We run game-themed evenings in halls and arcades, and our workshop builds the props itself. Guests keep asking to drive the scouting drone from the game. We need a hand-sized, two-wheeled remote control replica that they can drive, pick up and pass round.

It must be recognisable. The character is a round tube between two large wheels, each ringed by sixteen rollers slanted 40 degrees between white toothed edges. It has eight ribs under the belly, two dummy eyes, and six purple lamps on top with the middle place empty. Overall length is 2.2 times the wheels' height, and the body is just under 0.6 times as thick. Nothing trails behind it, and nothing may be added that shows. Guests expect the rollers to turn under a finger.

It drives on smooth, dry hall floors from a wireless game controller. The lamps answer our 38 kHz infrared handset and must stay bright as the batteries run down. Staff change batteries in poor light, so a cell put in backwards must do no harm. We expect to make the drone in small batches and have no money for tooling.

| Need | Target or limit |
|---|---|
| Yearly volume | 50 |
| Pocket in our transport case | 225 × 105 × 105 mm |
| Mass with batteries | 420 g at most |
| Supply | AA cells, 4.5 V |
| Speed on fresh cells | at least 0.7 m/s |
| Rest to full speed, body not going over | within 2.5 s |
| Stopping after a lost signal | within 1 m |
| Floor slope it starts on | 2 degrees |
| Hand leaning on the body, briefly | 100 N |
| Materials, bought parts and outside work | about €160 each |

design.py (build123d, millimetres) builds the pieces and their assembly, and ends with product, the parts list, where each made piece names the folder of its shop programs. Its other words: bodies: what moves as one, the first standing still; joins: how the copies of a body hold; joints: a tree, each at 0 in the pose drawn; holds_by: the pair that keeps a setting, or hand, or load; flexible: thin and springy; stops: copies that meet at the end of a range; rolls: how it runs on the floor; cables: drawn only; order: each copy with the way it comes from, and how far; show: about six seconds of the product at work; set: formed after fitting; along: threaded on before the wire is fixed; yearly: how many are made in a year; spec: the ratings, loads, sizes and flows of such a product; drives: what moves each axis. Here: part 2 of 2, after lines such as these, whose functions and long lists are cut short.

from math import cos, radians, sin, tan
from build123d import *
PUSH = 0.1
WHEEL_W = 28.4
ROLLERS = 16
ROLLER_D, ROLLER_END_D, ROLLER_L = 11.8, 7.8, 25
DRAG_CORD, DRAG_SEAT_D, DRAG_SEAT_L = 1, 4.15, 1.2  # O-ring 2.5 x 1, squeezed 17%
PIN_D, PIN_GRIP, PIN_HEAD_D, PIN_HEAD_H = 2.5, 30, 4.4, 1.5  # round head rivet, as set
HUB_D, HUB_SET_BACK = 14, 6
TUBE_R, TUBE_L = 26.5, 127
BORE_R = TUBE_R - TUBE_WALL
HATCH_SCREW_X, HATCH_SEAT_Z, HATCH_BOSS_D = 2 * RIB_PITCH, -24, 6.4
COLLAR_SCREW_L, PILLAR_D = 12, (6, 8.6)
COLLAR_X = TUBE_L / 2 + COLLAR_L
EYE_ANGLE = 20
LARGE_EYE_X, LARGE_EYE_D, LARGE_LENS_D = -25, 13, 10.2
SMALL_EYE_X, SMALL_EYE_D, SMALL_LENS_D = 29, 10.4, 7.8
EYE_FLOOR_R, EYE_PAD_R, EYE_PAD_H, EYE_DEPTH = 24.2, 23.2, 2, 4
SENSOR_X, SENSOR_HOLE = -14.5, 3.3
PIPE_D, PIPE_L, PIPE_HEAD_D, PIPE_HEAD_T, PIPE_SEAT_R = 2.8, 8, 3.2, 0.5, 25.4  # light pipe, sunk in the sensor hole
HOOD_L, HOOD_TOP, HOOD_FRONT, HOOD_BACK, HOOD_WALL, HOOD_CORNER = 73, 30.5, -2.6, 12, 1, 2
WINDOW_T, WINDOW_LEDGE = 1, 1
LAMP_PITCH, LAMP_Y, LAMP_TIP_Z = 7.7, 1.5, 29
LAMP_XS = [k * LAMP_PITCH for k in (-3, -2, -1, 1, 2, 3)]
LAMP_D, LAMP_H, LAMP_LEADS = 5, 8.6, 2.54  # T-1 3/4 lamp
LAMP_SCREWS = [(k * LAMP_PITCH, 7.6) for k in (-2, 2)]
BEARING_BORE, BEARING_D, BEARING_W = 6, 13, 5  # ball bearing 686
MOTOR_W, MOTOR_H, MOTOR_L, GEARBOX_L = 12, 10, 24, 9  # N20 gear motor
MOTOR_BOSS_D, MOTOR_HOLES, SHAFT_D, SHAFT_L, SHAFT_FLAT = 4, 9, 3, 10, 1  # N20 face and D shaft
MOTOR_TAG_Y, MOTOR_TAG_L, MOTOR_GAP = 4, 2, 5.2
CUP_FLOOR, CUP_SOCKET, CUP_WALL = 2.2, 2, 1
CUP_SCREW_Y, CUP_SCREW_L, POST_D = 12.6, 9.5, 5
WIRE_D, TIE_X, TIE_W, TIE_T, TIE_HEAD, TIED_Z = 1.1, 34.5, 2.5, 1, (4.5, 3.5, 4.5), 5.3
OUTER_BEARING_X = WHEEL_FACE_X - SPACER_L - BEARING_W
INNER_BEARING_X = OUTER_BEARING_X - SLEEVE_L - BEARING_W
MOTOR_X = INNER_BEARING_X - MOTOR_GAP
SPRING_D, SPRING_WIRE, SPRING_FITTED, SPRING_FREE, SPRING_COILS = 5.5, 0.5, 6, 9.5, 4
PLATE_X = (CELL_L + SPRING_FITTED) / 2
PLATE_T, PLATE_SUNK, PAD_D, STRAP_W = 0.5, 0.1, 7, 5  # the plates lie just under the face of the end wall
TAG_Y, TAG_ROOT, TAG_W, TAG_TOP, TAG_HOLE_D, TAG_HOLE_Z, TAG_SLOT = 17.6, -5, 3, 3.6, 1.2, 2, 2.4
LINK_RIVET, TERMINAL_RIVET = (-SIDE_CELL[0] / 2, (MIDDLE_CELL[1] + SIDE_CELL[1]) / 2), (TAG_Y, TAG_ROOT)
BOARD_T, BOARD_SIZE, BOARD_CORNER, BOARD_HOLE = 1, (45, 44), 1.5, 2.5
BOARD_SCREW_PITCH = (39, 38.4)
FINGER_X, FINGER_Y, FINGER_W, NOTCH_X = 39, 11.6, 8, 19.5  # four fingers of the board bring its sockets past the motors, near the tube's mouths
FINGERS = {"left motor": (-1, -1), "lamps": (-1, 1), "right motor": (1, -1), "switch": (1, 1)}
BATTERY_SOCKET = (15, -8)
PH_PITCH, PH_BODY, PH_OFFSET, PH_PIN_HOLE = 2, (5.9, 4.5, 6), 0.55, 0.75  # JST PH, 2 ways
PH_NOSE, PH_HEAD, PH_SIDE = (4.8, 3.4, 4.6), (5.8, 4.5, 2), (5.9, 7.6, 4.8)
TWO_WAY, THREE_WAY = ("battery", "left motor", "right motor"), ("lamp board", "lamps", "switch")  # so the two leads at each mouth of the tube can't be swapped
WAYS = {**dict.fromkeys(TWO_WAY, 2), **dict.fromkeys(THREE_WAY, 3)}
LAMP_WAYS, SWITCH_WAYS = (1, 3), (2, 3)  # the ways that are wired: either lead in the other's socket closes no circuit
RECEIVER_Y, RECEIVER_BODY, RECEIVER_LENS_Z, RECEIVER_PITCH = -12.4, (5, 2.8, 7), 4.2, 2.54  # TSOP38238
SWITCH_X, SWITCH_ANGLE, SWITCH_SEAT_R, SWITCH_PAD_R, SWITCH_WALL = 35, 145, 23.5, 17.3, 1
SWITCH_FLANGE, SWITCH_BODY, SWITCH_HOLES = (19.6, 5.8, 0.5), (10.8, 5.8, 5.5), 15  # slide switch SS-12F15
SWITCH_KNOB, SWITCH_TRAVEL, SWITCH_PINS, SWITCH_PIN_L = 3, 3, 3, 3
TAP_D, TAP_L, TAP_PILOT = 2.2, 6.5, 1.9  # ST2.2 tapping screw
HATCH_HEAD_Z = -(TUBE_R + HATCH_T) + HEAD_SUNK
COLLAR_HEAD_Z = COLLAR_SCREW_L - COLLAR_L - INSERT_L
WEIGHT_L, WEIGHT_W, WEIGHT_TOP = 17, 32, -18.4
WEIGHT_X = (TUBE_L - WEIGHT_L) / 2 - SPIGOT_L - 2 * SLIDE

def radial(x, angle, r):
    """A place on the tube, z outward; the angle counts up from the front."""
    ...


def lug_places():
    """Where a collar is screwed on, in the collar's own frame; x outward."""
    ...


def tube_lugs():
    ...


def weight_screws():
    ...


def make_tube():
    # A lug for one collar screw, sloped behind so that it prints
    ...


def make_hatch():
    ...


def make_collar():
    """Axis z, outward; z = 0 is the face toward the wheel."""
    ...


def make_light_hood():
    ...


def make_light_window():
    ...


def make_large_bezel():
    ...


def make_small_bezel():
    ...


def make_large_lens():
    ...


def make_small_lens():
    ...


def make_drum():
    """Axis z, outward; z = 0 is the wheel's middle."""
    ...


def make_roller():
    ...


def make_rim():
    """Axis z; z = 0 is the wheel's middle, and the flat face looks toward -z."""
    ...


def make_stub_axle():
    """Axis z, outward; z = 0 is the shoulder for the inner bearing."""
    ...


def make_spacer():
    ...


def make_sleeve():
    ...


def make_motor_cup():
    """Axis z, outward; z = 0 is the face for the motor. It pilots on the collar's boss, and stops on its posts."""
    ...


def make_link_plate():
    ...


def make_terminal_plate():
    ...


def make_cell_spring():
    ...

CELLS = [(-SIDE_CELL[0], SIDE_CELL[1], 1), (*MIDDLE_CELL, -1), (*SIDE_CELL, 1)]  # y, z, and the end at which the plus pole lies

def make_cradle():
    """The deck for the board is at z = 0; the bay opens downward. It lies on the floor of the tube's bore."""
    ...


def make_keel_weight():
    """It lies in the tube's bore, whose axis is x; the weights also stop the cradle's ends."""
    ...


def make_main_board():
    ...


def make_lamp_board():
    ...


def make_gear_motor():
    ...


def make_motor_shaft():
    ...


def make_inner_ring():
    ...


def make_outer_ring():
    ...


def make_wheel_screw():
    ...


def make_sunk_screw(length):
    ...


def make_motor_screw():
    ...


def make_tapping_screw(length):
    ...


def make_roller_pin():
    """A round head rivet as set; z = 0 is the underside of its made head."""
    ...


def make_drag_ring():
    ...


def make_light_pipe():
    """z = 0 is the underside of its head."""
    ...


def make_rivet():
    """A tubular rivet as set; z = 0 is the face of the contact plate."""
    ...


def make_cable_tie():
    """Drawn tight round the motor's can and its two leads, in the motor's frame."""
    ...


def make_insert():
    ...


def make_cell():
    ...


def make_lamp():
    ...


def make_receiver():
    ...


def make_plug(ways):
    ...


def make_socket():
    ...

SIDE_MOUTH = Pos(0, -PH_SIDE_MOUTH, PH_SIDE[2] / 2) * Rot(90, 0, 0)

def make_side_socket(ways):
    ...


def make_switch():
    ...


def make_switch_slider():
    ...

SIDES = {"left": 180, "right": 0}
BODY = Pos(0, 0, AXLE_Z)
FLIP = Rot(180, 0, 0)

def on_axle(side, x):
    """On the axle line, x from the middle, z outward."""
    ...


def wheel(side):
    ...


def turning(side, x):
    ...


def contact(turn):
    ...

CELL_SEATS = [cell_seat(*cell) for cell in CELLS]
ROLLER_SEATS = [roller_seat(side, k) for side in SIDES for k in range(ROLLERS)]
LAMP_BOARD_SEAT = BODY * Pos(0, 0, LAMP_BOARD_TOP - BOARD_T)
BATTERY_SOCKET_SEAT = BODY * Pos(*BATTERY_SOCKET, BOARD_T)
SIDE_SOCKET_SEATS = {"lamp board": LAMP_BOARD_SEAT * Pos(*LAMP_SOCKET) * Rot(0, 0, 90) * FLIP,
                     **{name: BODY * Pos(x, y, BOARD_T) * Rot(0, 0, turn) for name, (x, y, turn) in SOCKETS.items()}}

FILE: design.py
PLUG_SEATS = {"battery": BATTERY_SOCKET_SEAT * Pos(0, -PH_OFFSET, PH_BODY[2]), **{name: seat * SIDE_MOUTH for name, seat in SIDE_SOCKET_SEATS.items()}}
SWITCH_SEAT = BODY * radial(SWITCH_X, SWITCH_ANGLE, SWITCH_SEAT_R)
LARGE_EYE_SEAT = BODY * radial(LARGE_EYE_X, EYE_ANGLE, EYE_FLOOR_R)
SMALL_EYE_SEAT = BODY * radial(SMALL_EYE_X, EYE_ANGLE, EYE_FLOOR_R)
HATCH_XS = (-HATCH_SCREW_X, HATCH_SCREW_X)
INSERT_SEATS = [*[Pos(x, 0, HATCH_SEAT_Z) * FLIP for x in HATCH_XS], *tube_lugs()]
RIVET_SEATS = [contact(turn) * Pos(*spot) for spot in (LINK_RIVET, TERMINAL_RIVET) for turn in SIDES.values()]
BEARING_XS = (INNER_BEARING_X, OUTER_BEARING_X)

if __name__ == "__main__":
    collar, drum, rim, roller, pin = make_collar(), make_drum(), make_rim(), make_roller(), make_roller_pin()
    axle, spacer, cup, motor, shaft = make_stub_axle(), make_spacer(), make_motor_cup(), make_gear_motor(), make_motor_shaft()
    inner_ring, outer_ring, rivet, insert = make_inner_ring(), make_outer_ring(), make_rivet(), make_insert()
    link, terminal, spring, cell = make_link_plate(), make_terminal_plate(), make_cell_spring(), make_cell()
    lamp, side_socket, plug = make_lamp(), make_side_socket(2), make_plug(2)
    three_way_socket, three_way_plug = make_side_socket(3), make_plug(3)
    weight, tie, sleeve, drag_ring = make_keel_weight(), make_cable_tie(), make_sleeve(), make_drag_ring()
    wheel_screw, motor_screw = make_wheel_screw(), make_motor_screw()
    sunk_screw, collar_screw = make_sunk_screw(8), make_sunk_screw(COLLAR_SCREW_L)
    tapping_screw, cup_screw = make_tapping_screw(TAP_L), make_tapping_screw(CUP_SCREW_L)
    assembly = Compound(children=[
        BODY * make_tube(),  # Tube-1
        BODY * make_hatch(),  # Hatch-1
        *[on_axle(side, COLLAR_X) * collar for side in SIDES],  # Collar
        *[on_axle(side, COLLAR_X + COLLAR_HEAD_Z) * place * collar_screw for side in SIDES for place in lug_places()],  # Collar screw
        *[BODY * Pos(x, 0, 0) * weight for x in (-WEIGHT_X, WEIGHT_X)],  # Keel weight
        *[BODY * place * sunk_screw for place in weight_screws()],  # Weight screw
        BODY * make_light_hood(),  # Light hood-1
        BODY * Pos(0, HOOD_FRONT + PUSH + WINDOW_T, TUBE_R) * Rot(90, 0, 0) * make_light_window(),  # Light window-1
        LARGE_EYE_SEAT * make_large_bezel(),  # Large bezel-1
        LARGE_EYE_SEAT * make_large_lens(),  # Large lens-1
        SMALL_EYE_SEAT * make_small_bezel(),  # Small bezel-1
        SMALL_EYE_SEAT * make_small_lens(),  # Small lens-1
        *[wheel(side) * drum for side in SIDES],  # Drum
        *[wheel(side) * way * rim for side in SIDES for way in (Location(), FLIP)],  # Rim
        *[seat * roller for seat in ROLLER_SEATS],  # Roller
        *[seat * Pos(0, 0, ROLLER_L / 2 - DRAG_SEAT_L + DRAG_CORD / 2) * drag_ring for seat in ROLLER_SEATS],  # Drag ring
        *[seat * Pos(0, 0, PIN_GRIP / 2) * pin for seat in ROLLER_SEATS],  # Roller pin
        *[wheel(side) * Pos(0, 0, WHEEL_W / 2 - HUB_SET_BACK) * wheel_screw for side in SIDES],  # Wheel screw
        *[turning(side, INNER_BEARING_X) * axle for side in SIDES],  # Stub axle
        *[on_axle(side, INNER_BEARING_X + BEARING_W) * sleeve for side in SIDES],  # Sleeve
        *[on_axle(side, OUTER_BEARING_X + BEARING_W) * spacer for side in SIDES],  # Spacer
        *[on_axle(side, x) * inner_ring for side in SIDES for x in BEARING_XS],  # Inner ring
        *[on_axle(side, x) * outer_ring for side in SIDES for x in BEARING_XS],  # Outer ring
        *[on_axle(side, MOTOR_X) * cup for side in SIDES],  # Motor cup
        *[on_axle(side, MOTOR_X) * motor for side in SIDES],  # Gear motor
        *[turning(side, MOTOR_X) * shaft for side in SIDES],  # Motor shaft
        *[on_axle(side, MOTOR_X + CUP_FLOOR) * Pos(0, k * MOTOR_HOLES / 2) * motor_screw for side in SIDES for k in (-1, 1)],  # Motor screw
        *[on_axle(side, MOTOR_X) * Pos(0, k * CUP_SCREW_Y) * FLIP * cup_screw for side in SIDES for k in (-1, 1)],  # Cup screw
        *[on_axle(side, TIE_X) * tie for side in SIDES],  # Cable tie
        BODY * make_cradle(),  # Cradle-1
        *[BODY * place * insert for place in INSERT_SEATS],  # Insert
        *[BODY * Pos(x, 0, HATCH_HEAD_Z) * FLIP * sunk_screw for x in HATCH_XS],  # Hatch screw
        *[contact(turn) * link for turn in SIDES.values()],  # Link plate
        *[contact(turn) * terminal for turn in SIDES.values()],  # Terminal plate
        *[seat * rivet for seat in RIVET_SEATS],  # Rivet
        *[seat * spring for seat in CELL_SEATS],  # Cell spring
        *[seat * Pos(0, 0, SPRING_FITTED) * cell for seat in CELL_SEATS],  # Cell
        BODY * make_main_board(),  # Main board-1
        *[BODY * place * Pos(0, 0, BOARD_T) * tapping_screw for place in GridLocations(*BOARD_SCREW_PITCH, 2, 2)],  # Board screw
        BATTERY_SOCKET_SEAT * make_socket(),  # Socket-1
        BODY * Pos(SENSOR_X, RECEIVER_Y, BOARD_T) * make_receiver(),  # Infrared receiver-1
        BODY * radial(SENSOR_X, EYE_ANGLE, PIPE_SEAT_R) * make_light_pipe(),  # Light pipe-1
        *[PLUG_SEATS[name] * plug for name in TWO_WAY],  # Plug
        *[PLUG_SEATS[name] * three_way_plug for name in THREE_WAY],  # Three-way plug
        LAMP_BOARD_SEAT * make_lamp_board(),  # Lamp board-1
        *[BODY * Pos(x, LAMP_Y, LAMP_TIP_Z - LAMP_H) * lamp for x in LAMP_XS],  # Lamp
        *[SIDE_SOCKET_SEATS[f"{side} motor"] * side_socket for side in SIDES],  # Side socket
        *[SIDE_SOCKET_SEATS[name] * three_way_socket for name in THREE_WAY],  # Three-way socket
        *[LAMP_BOARD_SEAT * Pos(x, y) * FLIP * tapping_screw for x, y in LAMP_SCREWS],  # Lamp screw
        SWITCH_SEAT * make_switch(),  # Switch-1
        SWITCH_SEAT * Pos(SWITCH_TRAVEL / 2, 0, 0) * make_switch_slider(),  # Switch slider-1
        *[SWITCH_SEAT * Pos(k * SWITCH_HOLES / 2, 0, SWITCH_FLANGE[2]) * tapping_screw for k in (-1, 1)],  # Switch screw
    ])


def at(place, *offset):
    return [round(v, 3) for v in (place * Pos(*offset or (0, 0, 0))).position]


def way(place, *direction):
    """A direction of that place in the product's frame; its z, if none is given."""
    return [round(v, 5) for v in (Location((0, 0, 0), place.orientation) * Pos(*direction or (0, 0, 1))).position]


def copies(name, *numbers):
    return [f"{name}-{n}" for n in numbers]


def put(names, direction, travel):
    return {"put": [names] if isinstance(names, str) else names, "from": direction, "travel": travel}


def wire(colour, *points):
    """A 26 AWG lead through (point, direction) pairs."""
    return {"d": WIRE_D, "finish": f"{colour} plastic", "through": [["body", point, direction] for point, direction in points]}


def into_plug(name, pin):
    seat = PLUG_SEATS[name]
    return at(seat, (pin - (WAYS[name] + 1) / 2) * PH_PITCH, 0, PH_HEAD[2] - 1.5), way(seat, 0, 0, -1)


def via(x, y, z, *direction):
    return at(BODY, x, y, z), list(direction)


def rollers_of(i):
    return range(i * ROLLERS + 1, (i + 1) * ROLLERS + 1)


def plugs(*names):
    return [f"Plug-{TWO_WAY.index(name) + 1}" if name in TWO_WAY else f"Three-way plug-{THREE_WAY.index(name) + 1}" for name in names]


def wheel_steps(i, side):
    out, back = way(wheel(side)), way(wheel(side), 0, 0, -1)
    rollers, steps = [], [{"put": [f"Drum-{i + 1}"]}, put(f"Rim-{2 * i + 1}", back, 10), put(f"Rim-{2 * i + 2}", out, 10)]
    for n in rollers_of(i):
        seat = ROLLER_SEATS[n - 1]
        rollers.append({"group": f"roller {n}", "steps": [{"put": [f"Roller-{n}"]}, put(f"Drag ring-{n}", way(seat), 4)]})
        steps += [put(f"@roller {n}", way(seat, 1, 0, 0), 15), put(f"Roller pin-{n}", way(seat), PIN_GRIP + 6)]
    return [*rollers, {"group": f"{side} wheel", "steps": steps}, put(f"@{side} wheel", out, 25), put(f"Wheel screw-{i + 1}", out, 20)]


def drive_steps(i, side):
    n, first, second = i + 1, 2 * i + 1, 2 * i + 2
    out, back = way(wheel(side)), way(wheel(side), 0, 0, -1)
    return [
        {"group": f"{side} motor", "steps": [
            {"put": [f"Motor cup-{n}"]},
            put([f"Gear motor-{n}", f"Motor shaft-{n}"], back, 15),
            put(copies("Motor screw", first, second), out, 20),
            {"put": [f"Cable tie-{n}"], "in_place": "tied"}]},
        {"group": f"{side} drive", "steps": [
            {"put": [f"Collar-{n}"]},
            put([f"Outer ring-{first}", f"Inner ring-{first}"], back, 15),
            put(f"Stub axle-{n}", back, 45),
            put(f"Sleeve-{n}", out, 40),
            put([f"Outer ring-{second}", f"Inner ring-{second}"], out, 30),
            put(f"@{side} motor", back, 15),
            put(copies("Cup screw", first, second), back, 12),
            put(f"Spacer-{n}", out, 25)]},
        # One arm holds the drive beside the tube's mouth, while the other pushes its plug straight in
        put(plugs(f"{side} motor"), out, 30),
        put(f"@{side} drive", out, 50),
        put(copies("Collar screw", first, second), out, 15),
    ]


def hairpin(name, pin):
    """The last turn of a lead: over the motor cup's ear, and back into its plug on a finger of the main board."""
    end, (s, v) = into_plug(name, pin), FINGERS[name]
    y = end[0][1]
    return via(s * 48, y - 2 * v, 12.8, s, 0, 0), via(s * 52.4, y - v, 8.5, 0, v / 4, -1), via(s * 48, y, 4.2, -s, 0, 0), end


def motor_leads(side):
    """From the motor's tags, under the tie, in a service loop over the boss, to the plug: 90 from tie to plug."""
    s, name = (-1 if side == "left" else 1), f"{side} motor"
    tag_x, leads = s * (MOTOR_X - MOTOR_L - MOTOR_TAG_L / 2), []
    for colour, pin in (("red", 1), ("black", 2)):
        lane = into_plug(name, pin)[0][1] + FINGER_Y
        y = lane * MOTOR_TAG_Y
        leads.append(wire(colour, via(tag_x, y, 0.75, 0, 0, 1), via(tag_x, y, 2.5, 0, 0, 1), via(tag_x + s * 4.5, y, 7, s, 0, 0),
                          via(s * (TIE_X - 1), y, TIED_Z, s, 0, 0), via(s * (TIE_X + 2), y, TIED_Z, s, 0, 0), via(s * 48, lane - 2, 11.2, s, 0, 0.2),
                          via(s * 57, lane - 3, 12, s, 0, 0), via(s * 61.5, lane - 3, 16.5, 0, 0, 1), via(s * 57, lane - 3, 21, -s, 0, 0),
                          via(s * 45, lane - 7, 21.6, -s, -0.3, 0), via(s * 40.5, lane - 8.6, 17.2, 0, -0.2, -1), via(s * 45, lane - 9.6, 12.8, s, 0, 0), *hairpin(name, pin)))
    return leads


def battery_leads():
    """From the tags of the two terminal plates to the battery plug."""
    x, (u, v) = PLATE_X + PLATE_T / 2, BATTERY_SOCKET
    return [wire("red", via(x, TAG_Y, TAG_HOLE_Z, -1, 0, 0), via(x - 5, TAG_Y - 3.5, 5, -0.7, -1, 0.6), via(u + 2, 5, 11.5, -0.4, -1, 0.4),
                 via(u - 1, v + 4.5, 12.5, 0, -1, 0), into_plug("battery", 1)),
            wire("black", via(-x, -TAG_Y, TAG_HOLE_Z, 1, 0, 0), via(-x + 5, -TAG_Y + 3.5, 5, 0.7, 1, 0.6), via(-u, v + 1, 11.5, 1, 0, 0.3),
                 via(u - 5, v - 0.5, 14, 1, 0, 0), into_plug("battery", 2))]


def switch_leads():
    """From the middle and the outer tag of the switch to its plug."""
    tip = -SWITCH_BODY[2] - SWITCH_PIN_L
    return [wire("white", (at(SWITCH_SEAT, x, 0, tip + 0.5), [1, -1, 0.3]), *hairpin("switch", pin)) for x, pin in zip((0, SWITCH_PINS), SWITCH_WAYS)]


def lamp_leads():
    """From the lamp board's plug to the main board; the red lead crosses over the black."""
    leads = []
    for pin, (colour, z, slant) in zip(LAMP_WAYS, (("red", 15.4, 1.6), ("black", 13.2, 0.5))):
        point, inward = into_plug("lamp board", pin)
        leads.append(wire(colour, (point, [-v for v in inward]), via(-42, 5.5, z, -1, slant, -0.2), *hairpin("lamps", pin)))
    return leads


PINK, YELLOW, BLACK, WHITE = "#c8209e paint", "#d8c428 plastic", "black plastic", "white plastic"
MOTOR = "N20 gear motor 100:1, 6 V, 1 A stalled"
SWITCH = "slide switch SS-12F15, 0.5 A 50 V, knob 3 mm"
MAIN_BOARD_PARTS = ["Infrared receiver-1", "Socket-1", *copies("Side socket", 1, 2), *copies("Three-way socket", 2, 3)]
Z_UP, Z_DOWN, LEFT, RIGHT = [0, 0, 1], [0, 0, -1], [-1, 0, 0], [1, 0, 0]

product = {
    "name": "Two-wheeled remote control replica of a game's recon drone",
    "yearly": 50,
    "pieces": {
        "Tube": {"folder": "tube", "material": "ABS", "finish": PINK},
        "Hatch": {"folder": "hatch", "material": "ABS", "finish": PINK},
        "Collar": {"folder": "collar", "material": "ABS", "finish": PINK},
        "Light hood": {"folder": "light_hood", "material": "ABS", "finish": PINK},
        "Light window": {"folder": "light_window", "material": "acrylic", "finish": "clear"},
        "Large bezel": {"folder": "large_bezel", "material": "PLA", "finish": YELLOW},
        "Large lens": {"folder": "large_lens", "material": "resin", "finish": BLACK},
        "Small bezel": {"folder": "small_bezel", "material": "PLA", "finish": YELLOW},
        "Small lens": {"folder": "small_lens", "material": "resin", "finish": BLACK},
        "Drum": {"folder": "drum", "material": "ABS", "finish": BLACK},
        "Rim": {"folder": "rim", "material": "ABS", "finish": WHITE},
        "Roller": {"folder": "roller", "material": "ABS", "finish": BLACK},
        "Stub axle": {"folder": "stub_axle", "material": "aluminium 6061-T6", "finish": "aluminium"},
        "Spacer": {"folder": "spacer", "material": "aluminium 6061-T6", "finish": "aluminium"},
        "Sleeve": {"folder": "sleeve", "material": "aluminium 6061-T6", "finish": "aluminium"},
        "Motor cup": {"folder": "motor_cup", "material": "ABS", "finish": BLACK},
        "Cradle": {"folder": "cradle", "material": "ABS", "finish": "dark grey plastic"},
        "Keel weight": {"folder": "keel_weight", "material": "mild steel S235", "finish": "zinc steel",
                        "threads": [{"male": False, "d": 3, "pitch": 0.5, "from": [0, 0, -BORE_R], "to": [0, 0, WEIGHT_TOP]}]},
        "Link plate": {"folder": "link_plate", "material": "brass C260", "finish": "nickel"},
        "Terminal plate": {"folder": "terminal_plate", "material": "brass C260", "finish": "nickel"},
        "Cell spring": {"folder": "cell_spring", "material": "spring steel", "finish": "nickel"},
        "Main board": {"folder": "main_board", "material": "FR4", "finish": "green plastic"},
        "Lamp board": {"folder": "lamp_board", "material": "FR4", "finish": "green plastic"},
        "Gear motor": {"bought": MOTOR, "material": "steel", "finish": "zinc steel", "grams": 14,
                       "threads": [{"male": False, "d": 1.6, "pitch": 0.35, "from": [0, k * MOTOR_HOLES / 2, 0], "to": [0, k * MOTOR_HOLES / 2, -3]} for k in (-1, 1)]},
        "Motor shaft": {"bought": MOTOR, "material": "steel", "finish": "steel", "grams": 1},
        "Inner ring": {"bought": "BEARING 686", "grams": 0.8},
        "Outer ring": {"bought": "BEARING 686", "grams": 1.9},
        # Black rivets; the tail is spun over against a shim that keeps the roller's float, and touched up
        "Roller pin": {"bought": f"RIVET {PIN_D}x{PIN_GRIP}", "material": "aluminium 5052-H32", "finish": "black paint", "set": True},
        "Drag ring": {"bought": f"ORING {PIN_D}x{DRAG_CORD}", "material": "rubber NBR"},
        # Wheel, motor and weight screws bear on ABS: they are bought with a dry nylon locking patch, and go in without any liquid, an eighth of a turn past snug
        "Wheel screw": {"bought": "ISO7380 M3x10", "finish": "stainless steel"},
        **{name: {"bought": "ISO10642 M3x8"} for name in ("Hatch screw", "Weight screw")},
        "Collar screw": {"bought": f"ISO10642 M3x{COLLAR_SCREW_L}"},
        "Motor screw": {"bought": "ISO7045 M1.6x4"},
        "Cup screw": {"bought": f"TAPPING {TAP_D}x{CUP_SCREW_L}"},
        **{name: {"bought": f"TAPPING {TAP_D}x{TAP_L}"} for name in ("Board screw", "Lamp screw", "Switch screw")},
        "Rivet": {"bought": "tubular rivet DIN 7340 A 2 x 0.3 x 3.5", "material": "brass C260", "finish": "nickel", "grams": 0.06, "set": True},
        "Cable tie": {"bought": "cable tie 2.5 x 100", "material": "PA6", "finish": BLACK, "grams": 0.1, "flexible": True},
        "Insert": {"bought": "INSERT M3x4"},
        "Cell": {"bought": "CELL AA", "grams": 23},
        "Lamp": {"bought": "LED 5", "finish": "#d050ff plastic"},
        "Infrared receiver": {"bought": "infrared receiver TSOP38238, 38 kHz, 2.5 to 5.5 V", "material": "PC", "finish": BLACK, "grams": 0.3},
        "Light pipe": {"bought": "panel light pipe 2.8 x 8, flat head, black, clear to infrared", "material": "PC", "finish": BLACK, "grams": 0.06},
        "Socket": {"bought": "JST B2B-PH-K socket, 2 ways, 2 A", "material": "PA6", "finish": WHITE, "grams": 0.15},
        "Side socket": {"bought": "JST S2B-PH-K socket, 2 ways, 2 A", "material": "PA6", "finish": WHITE, "grams": 0.2},
        "Plug": {"bought": "JST PHR-2 plug, 2 ways, 2 A", "material": "PA6", "finish": WHITE, "grams": 0.1},
        "Three-way socket": {"bought": "JST S3B-PH-K socket, 3 ways, 2 A", "material": "PA6", "finish": WHITE, "grams": 0.25},
        "Three-way plug": {"bought": "JST PHR-3 plug, 3 ways, 2 A", "material": "PA6", "finish": WHITE, "grams": 0.13},
        "Switch": {"bought": SWITCH, "material": "steel", "finish": "zinc steel", "grams": 1.2},
        "Switch slider": {"bought": SWITCH, "material": "PA6", "finish": BLACK, "grams": 0.1},
    },
    "bodies": {
        "body": ["Tube-1"],
        **{f"{side} wheel": [*[f"{name}-{i + 1}" for name in ("Drum", "Wheel screw", "Stub axle", "Sleeve", "Spacer", "Motor shaft")],
                             *[copy for name in ("Rim", "Inner ring") for copy in copies(name, 2 * i + 1, 2 * i + 2)],
                             *copies("Roller pin", *rollers_of(i))] for i, side in enumerate(SIDES)},
        **{f"roller {n}": [f"Roller-{n}", f"Drag ring-{n}"] for n in range(1, 2 * ROLLERS + 1)},
        "slider": ["Switch slider-1"],
    },
    "joins": [
        *[[copy, "Tube-1", "glue"] for copy in ("Light hood-1", "Large bezel-1", "Large lens-1", "Small bezel-1", "Small lens-1", "Light pipe-1")],
        ["Light window-1", "Light hood-1", "glue"],
        *[[f"Rim-{n}", f"Drum-{(n + 1) // 2}", "glue"] for n in range(1, 5)],
        *[[f"Roller pin-{n}", f"Rim-{2 * i + k}", "stake"] for i in (0, 1) for n in rollers_of(i) for k in (1, 2)],
        # The outer rings are bedded in two-part epoxy, which leaves ABS sound
        *[[f"Outer ring-{n}", f"Collar-{(n + 1) // 2}", "glue"] for n in range(1, 5)],
        # The knurled inserts are melted in with a hot iron, not pressed cold
        *[[f"Insert-{n}", "Cradle-1" if n < 3 else "Tube-1", "press"] for n in range(1, 7)],
        *[[f"Rivet-{n}", copy, "stake"] for n, plate in enumerate((*copies("Link plate", 1, 2), *copies("Terminal plate", 1, 2)), 1) for copy in (plate, "Cradle-1")],
        *[[f"Cable tie-{n}", f"Gear motor-{n}", "tie"] for n in (1, 2)],
        ["Cell spring-1", "Terminal plate-1", "solder"], ["Cell spring-2", "Link plate-2", "solder"], ["Cell spring-3", "Link plate-1", "solder"],
        *[[copy, "Main board-1", "solder"] for copy in MAIN_BOARD_PARTS],
        *[[copy, "Lamp board-1", "solder"] for copy in ("Three-way socket-1", *copies("Lamp", 1, 2, 3, 4, 5, 6))],
        # The plugs hold by their friction locks, and pull out again
        ["Plug-1", "Socket-1", "press"], *[[f"Plug-{n + 1}", f"Side socket-{n}", "press"] for n in (1, 2)],
        *[[f"Three-way plug-{n}", f"Three-way socket-{n}", "press"] for n in (1, 2, 3)],
    ],
    "joints": [
        *[{"name": f"{side} wheel", "type": "hinge", "on": "body", "moves": f"{side} wheel", "at": at(wheel(side)), "axis": [1, 0, 0]} for side in SIDES],
        # Two wheels can't steer free rollers: a dry O-ring drags each with about 9 N mm, or 1.5 N at its crown, more than the floor's grip
        *[{"name": f"roller {n}", "type": "hinge", "on": f"{side} wheel", "moves": f"roller {n}", "at": at(ROLLER_SEATS[n - 1]), "axis": way(ROLLER_SEATS[n - 1]),
           "holds_by": [f"Drag ring-{n}", f"Roller pin-{n}"]} for i, side in enumerate(SIDES) for n in rollers_of(i)],
        {"name": "power", "type": "slide", "on": "body", "moves": "slider", "at": at(SWITCH_SEAT), "axis": [1, 0, 0], "range": [-SWITCH_TRAVEL, 0],
         "holds_by": ["Switch slider-1", "Switch-1"]},
    ],
    "stops": [{"joint": "power", "at": end, "between": ["Switch slider-1", "Switch-1"]} for end in (-SWITCH_TRAVEL, 0)],
    # Each motor gives 163 rpm (0.79 m/s), and 0.06 N m when stalled at 0.6 A. Only a turn on the spot can use that torque: driving ahead
    # reacts on the hanging body, which rights 0.020 N m, and the hand-over from roller to roller takes 0.008 of it.
    # The controller holds the sum of both torques under 0.015 N m, damps the body's swing and keeps the heading by the gyro, and lets go past 60 degrees of pitch.
    # It ramps over 2 s to start, to stop, and when the signal is lost: the body then swings 45 degrees at most. On a reset the motors coast.
    "drives": [{"joint": f"{side} wheel", "by": [f"Gear motor-{i + 1}", f"Motor shaft-{i + 1}"], "rated": 0.02, "peak": 0.06, "speed": 980}
               for i, side in enumerate(SIDES)],
    "rolls": {"along": [0, -1, 0], "wheels": [[f"{side} wheel", *copies("Roller", *rollers_of(i))] for i, side in enumerate(SIDES)]},

    # Rails  VBAT: three AA cells, 4.5 down to 3 V, 1.7 A at most, by the battery leads to J1, then reverse guard, 1.5 A fuse and power transistor;
    #              a 5.6 V Zener diode clamps it when the wheels are turned by hand
    #        5 V: step-up converter from VBAT, 0.45 A at most; it feeds the lamps and the regulator
    #        3.3 V: regulator from 5 V, 0.35 A at most; it feeds radio module, gyro and infrared receiver
    # Motors: 0.6 A at most; a bridge of 4 A transistors each, on VBAT, with a shunt for the current and a 0.2 A resettable fuse; motor leads to J4 and J5; no brakes
    # Lamps: 6 x 12 mA from 5 V, switched by Q3; lamp leads from J3 to the lamp board
    # Stop: the slide switch works the power transistor, which cuts all rails; switch leads to J2
    # Sensors, all on the main board: gyro and accelerometer, cell voltage, and the infrared receiver, which only takes the lamps' handset; driving is by radio
    # Leads are 26 AWG and plugs are rated 2 A. With a collar drawn off, the plugs at that end lie 22 inside the tube's mouth and face it.
    # At each mouth the motor's plug has two ways, and its neighbour (lamps on the left, switch on the right) three.
    "cables": [
        *motor_leads("left"), *motor_leads("right"), *battery_leads(), *switch_leads(), *lamp_leads(),
    ],
    "order": [
        {"put": ["Tube-1"]},
        put(copies("Insert", 3, 4), LEFT, 8),
        put(copies("Insert", 5, 6), RIGHT, 8),
        {"group": "lamps", "steps": [
            {"put": ["Lamp board-1"]}, put(copies("Lamp", 1, 2, 3, 4, 5, 6), Z_UP, 8), put("Three-way socket-1", Z_DOWN, 6)]},
        {"put": ["@lamps"], "path": [[0, 0, -12], [-100, 0, 0]]},
        put(copies("Lamp screw", 1, 2), Z_DOWN, 50),
        {"group": "hood", "steps": [{"put": ["Light hood-1"]}, put("Light window-1", [0, -1, 0], 5)]},
        put("@hood", Z_UP, 10),
        put(["Large bezel-1", "Small bezel-1"], way(LARGE_EYE_SEAT), 6),
        put(["Large lens-1", "Small lens-1"], way(LARGE_EYE_SEAT), 6),
        put(["Switch-1", "Switch slider-1"], way(SWITCH_SEAT), 14),
        put(copies("Switch screw", 1, 2), way(SWITCH_SEAT), 10),
        put("Keel weight-2", RIGHT, 25),
        put("Weight screw-2", Z_DOWN, 12),
        {"group": "minus terminal", "steps": [{"put": ["Terminal plate-1"]}, put("Cell spring-1", RIGHT, 5)]},
        {"group": "left link", "steps": [{"put": ["Link plate-1"]}, put("Cell spring-3", RIGHT, 5)]},
        {"group": "right link", "steps": [{"put": ["Link plate-2"]}, put("Cell spring-2", LEFT, 5)]},
        {"group": "controller", "steps": [{"put": ["Main board-1"]}, put(MAIN_BOARD_PARTS, Z_UP, 6)]},
        {"group": "cradle", "steps": [
            {"put": ["Cradle-1"]},
            put(copies("Insert", 1, 2), Z_DOWN, 8),
            *[{"put": [name], "path": [[1.5 * inward, 0, 0], [0, 0, -30]]}
              for name, inward in (("@minus terminal", 1), ("Terminal plate-2", -1), ("@left link", 1), ("@right link", -1))],
            put(copies("Rivet", 1, 3), RIGHT, 5), put(copies("Rivet", 2, 4), LEFT, 5),
            put("@controller", Z_UP, 8),
            put(copies("Board screw", 1, 2, 3, 4), Z_UP, 12),
            put(plugs("battery"), Z_UP, 8)]},
        put("@cradle", LEFT, 110),
        put("Keel weight-1", LEFT, 25),
        put("Weight screw-1", Z_DOWN, 12),
        put("Light pipe-1", way(LARGE_EYE_SEAT), 12),
        put(plugs("switch"), RIGHT, 30),
        put(plugs("lamp board", "lamps"), LEFT, 35),
        *[step for i, side in enumerate(SIDES) for step in drive_steps(i, side)],
        *[step for i, side in enumerate(SIDES) for step in wheel_steps(i, side)],
        # Each cell presses its spring a little further, and its nub drops from the ramp onto the plate
        *[{"put": [f"Cell-{n}"], "path": [[-CELLS[n - 1][2] * PLATE_SUNK, 0, 0], [0, 0, -30]]} for n in (1, 3, 2)],
        put("Hatch-1", Z_DOWN, 20),
        put(copies("Hatch screw", 1, 2), Z_DOWN, 12),
    ],
    "show": [
        {"light": True, "seconds": 0.5},
        {"move": {"roll": 290}, "seconds": 2.5},
        {"move": {"roll": -100}, "seconds": 3},
        {"move": {"roll": 0}, "seconds": 1.5},
    ],
    # The load is a hand that leans on the tube.
    "spec": {"grams": 370, "size": [204, 92, 92], "volts": 4.5, "loads": [{"on": "Tube-1", "newtons": 100, "way": Z_DOWN, "at": at(BODY, 45, 0, TUBE_R)}]},
}
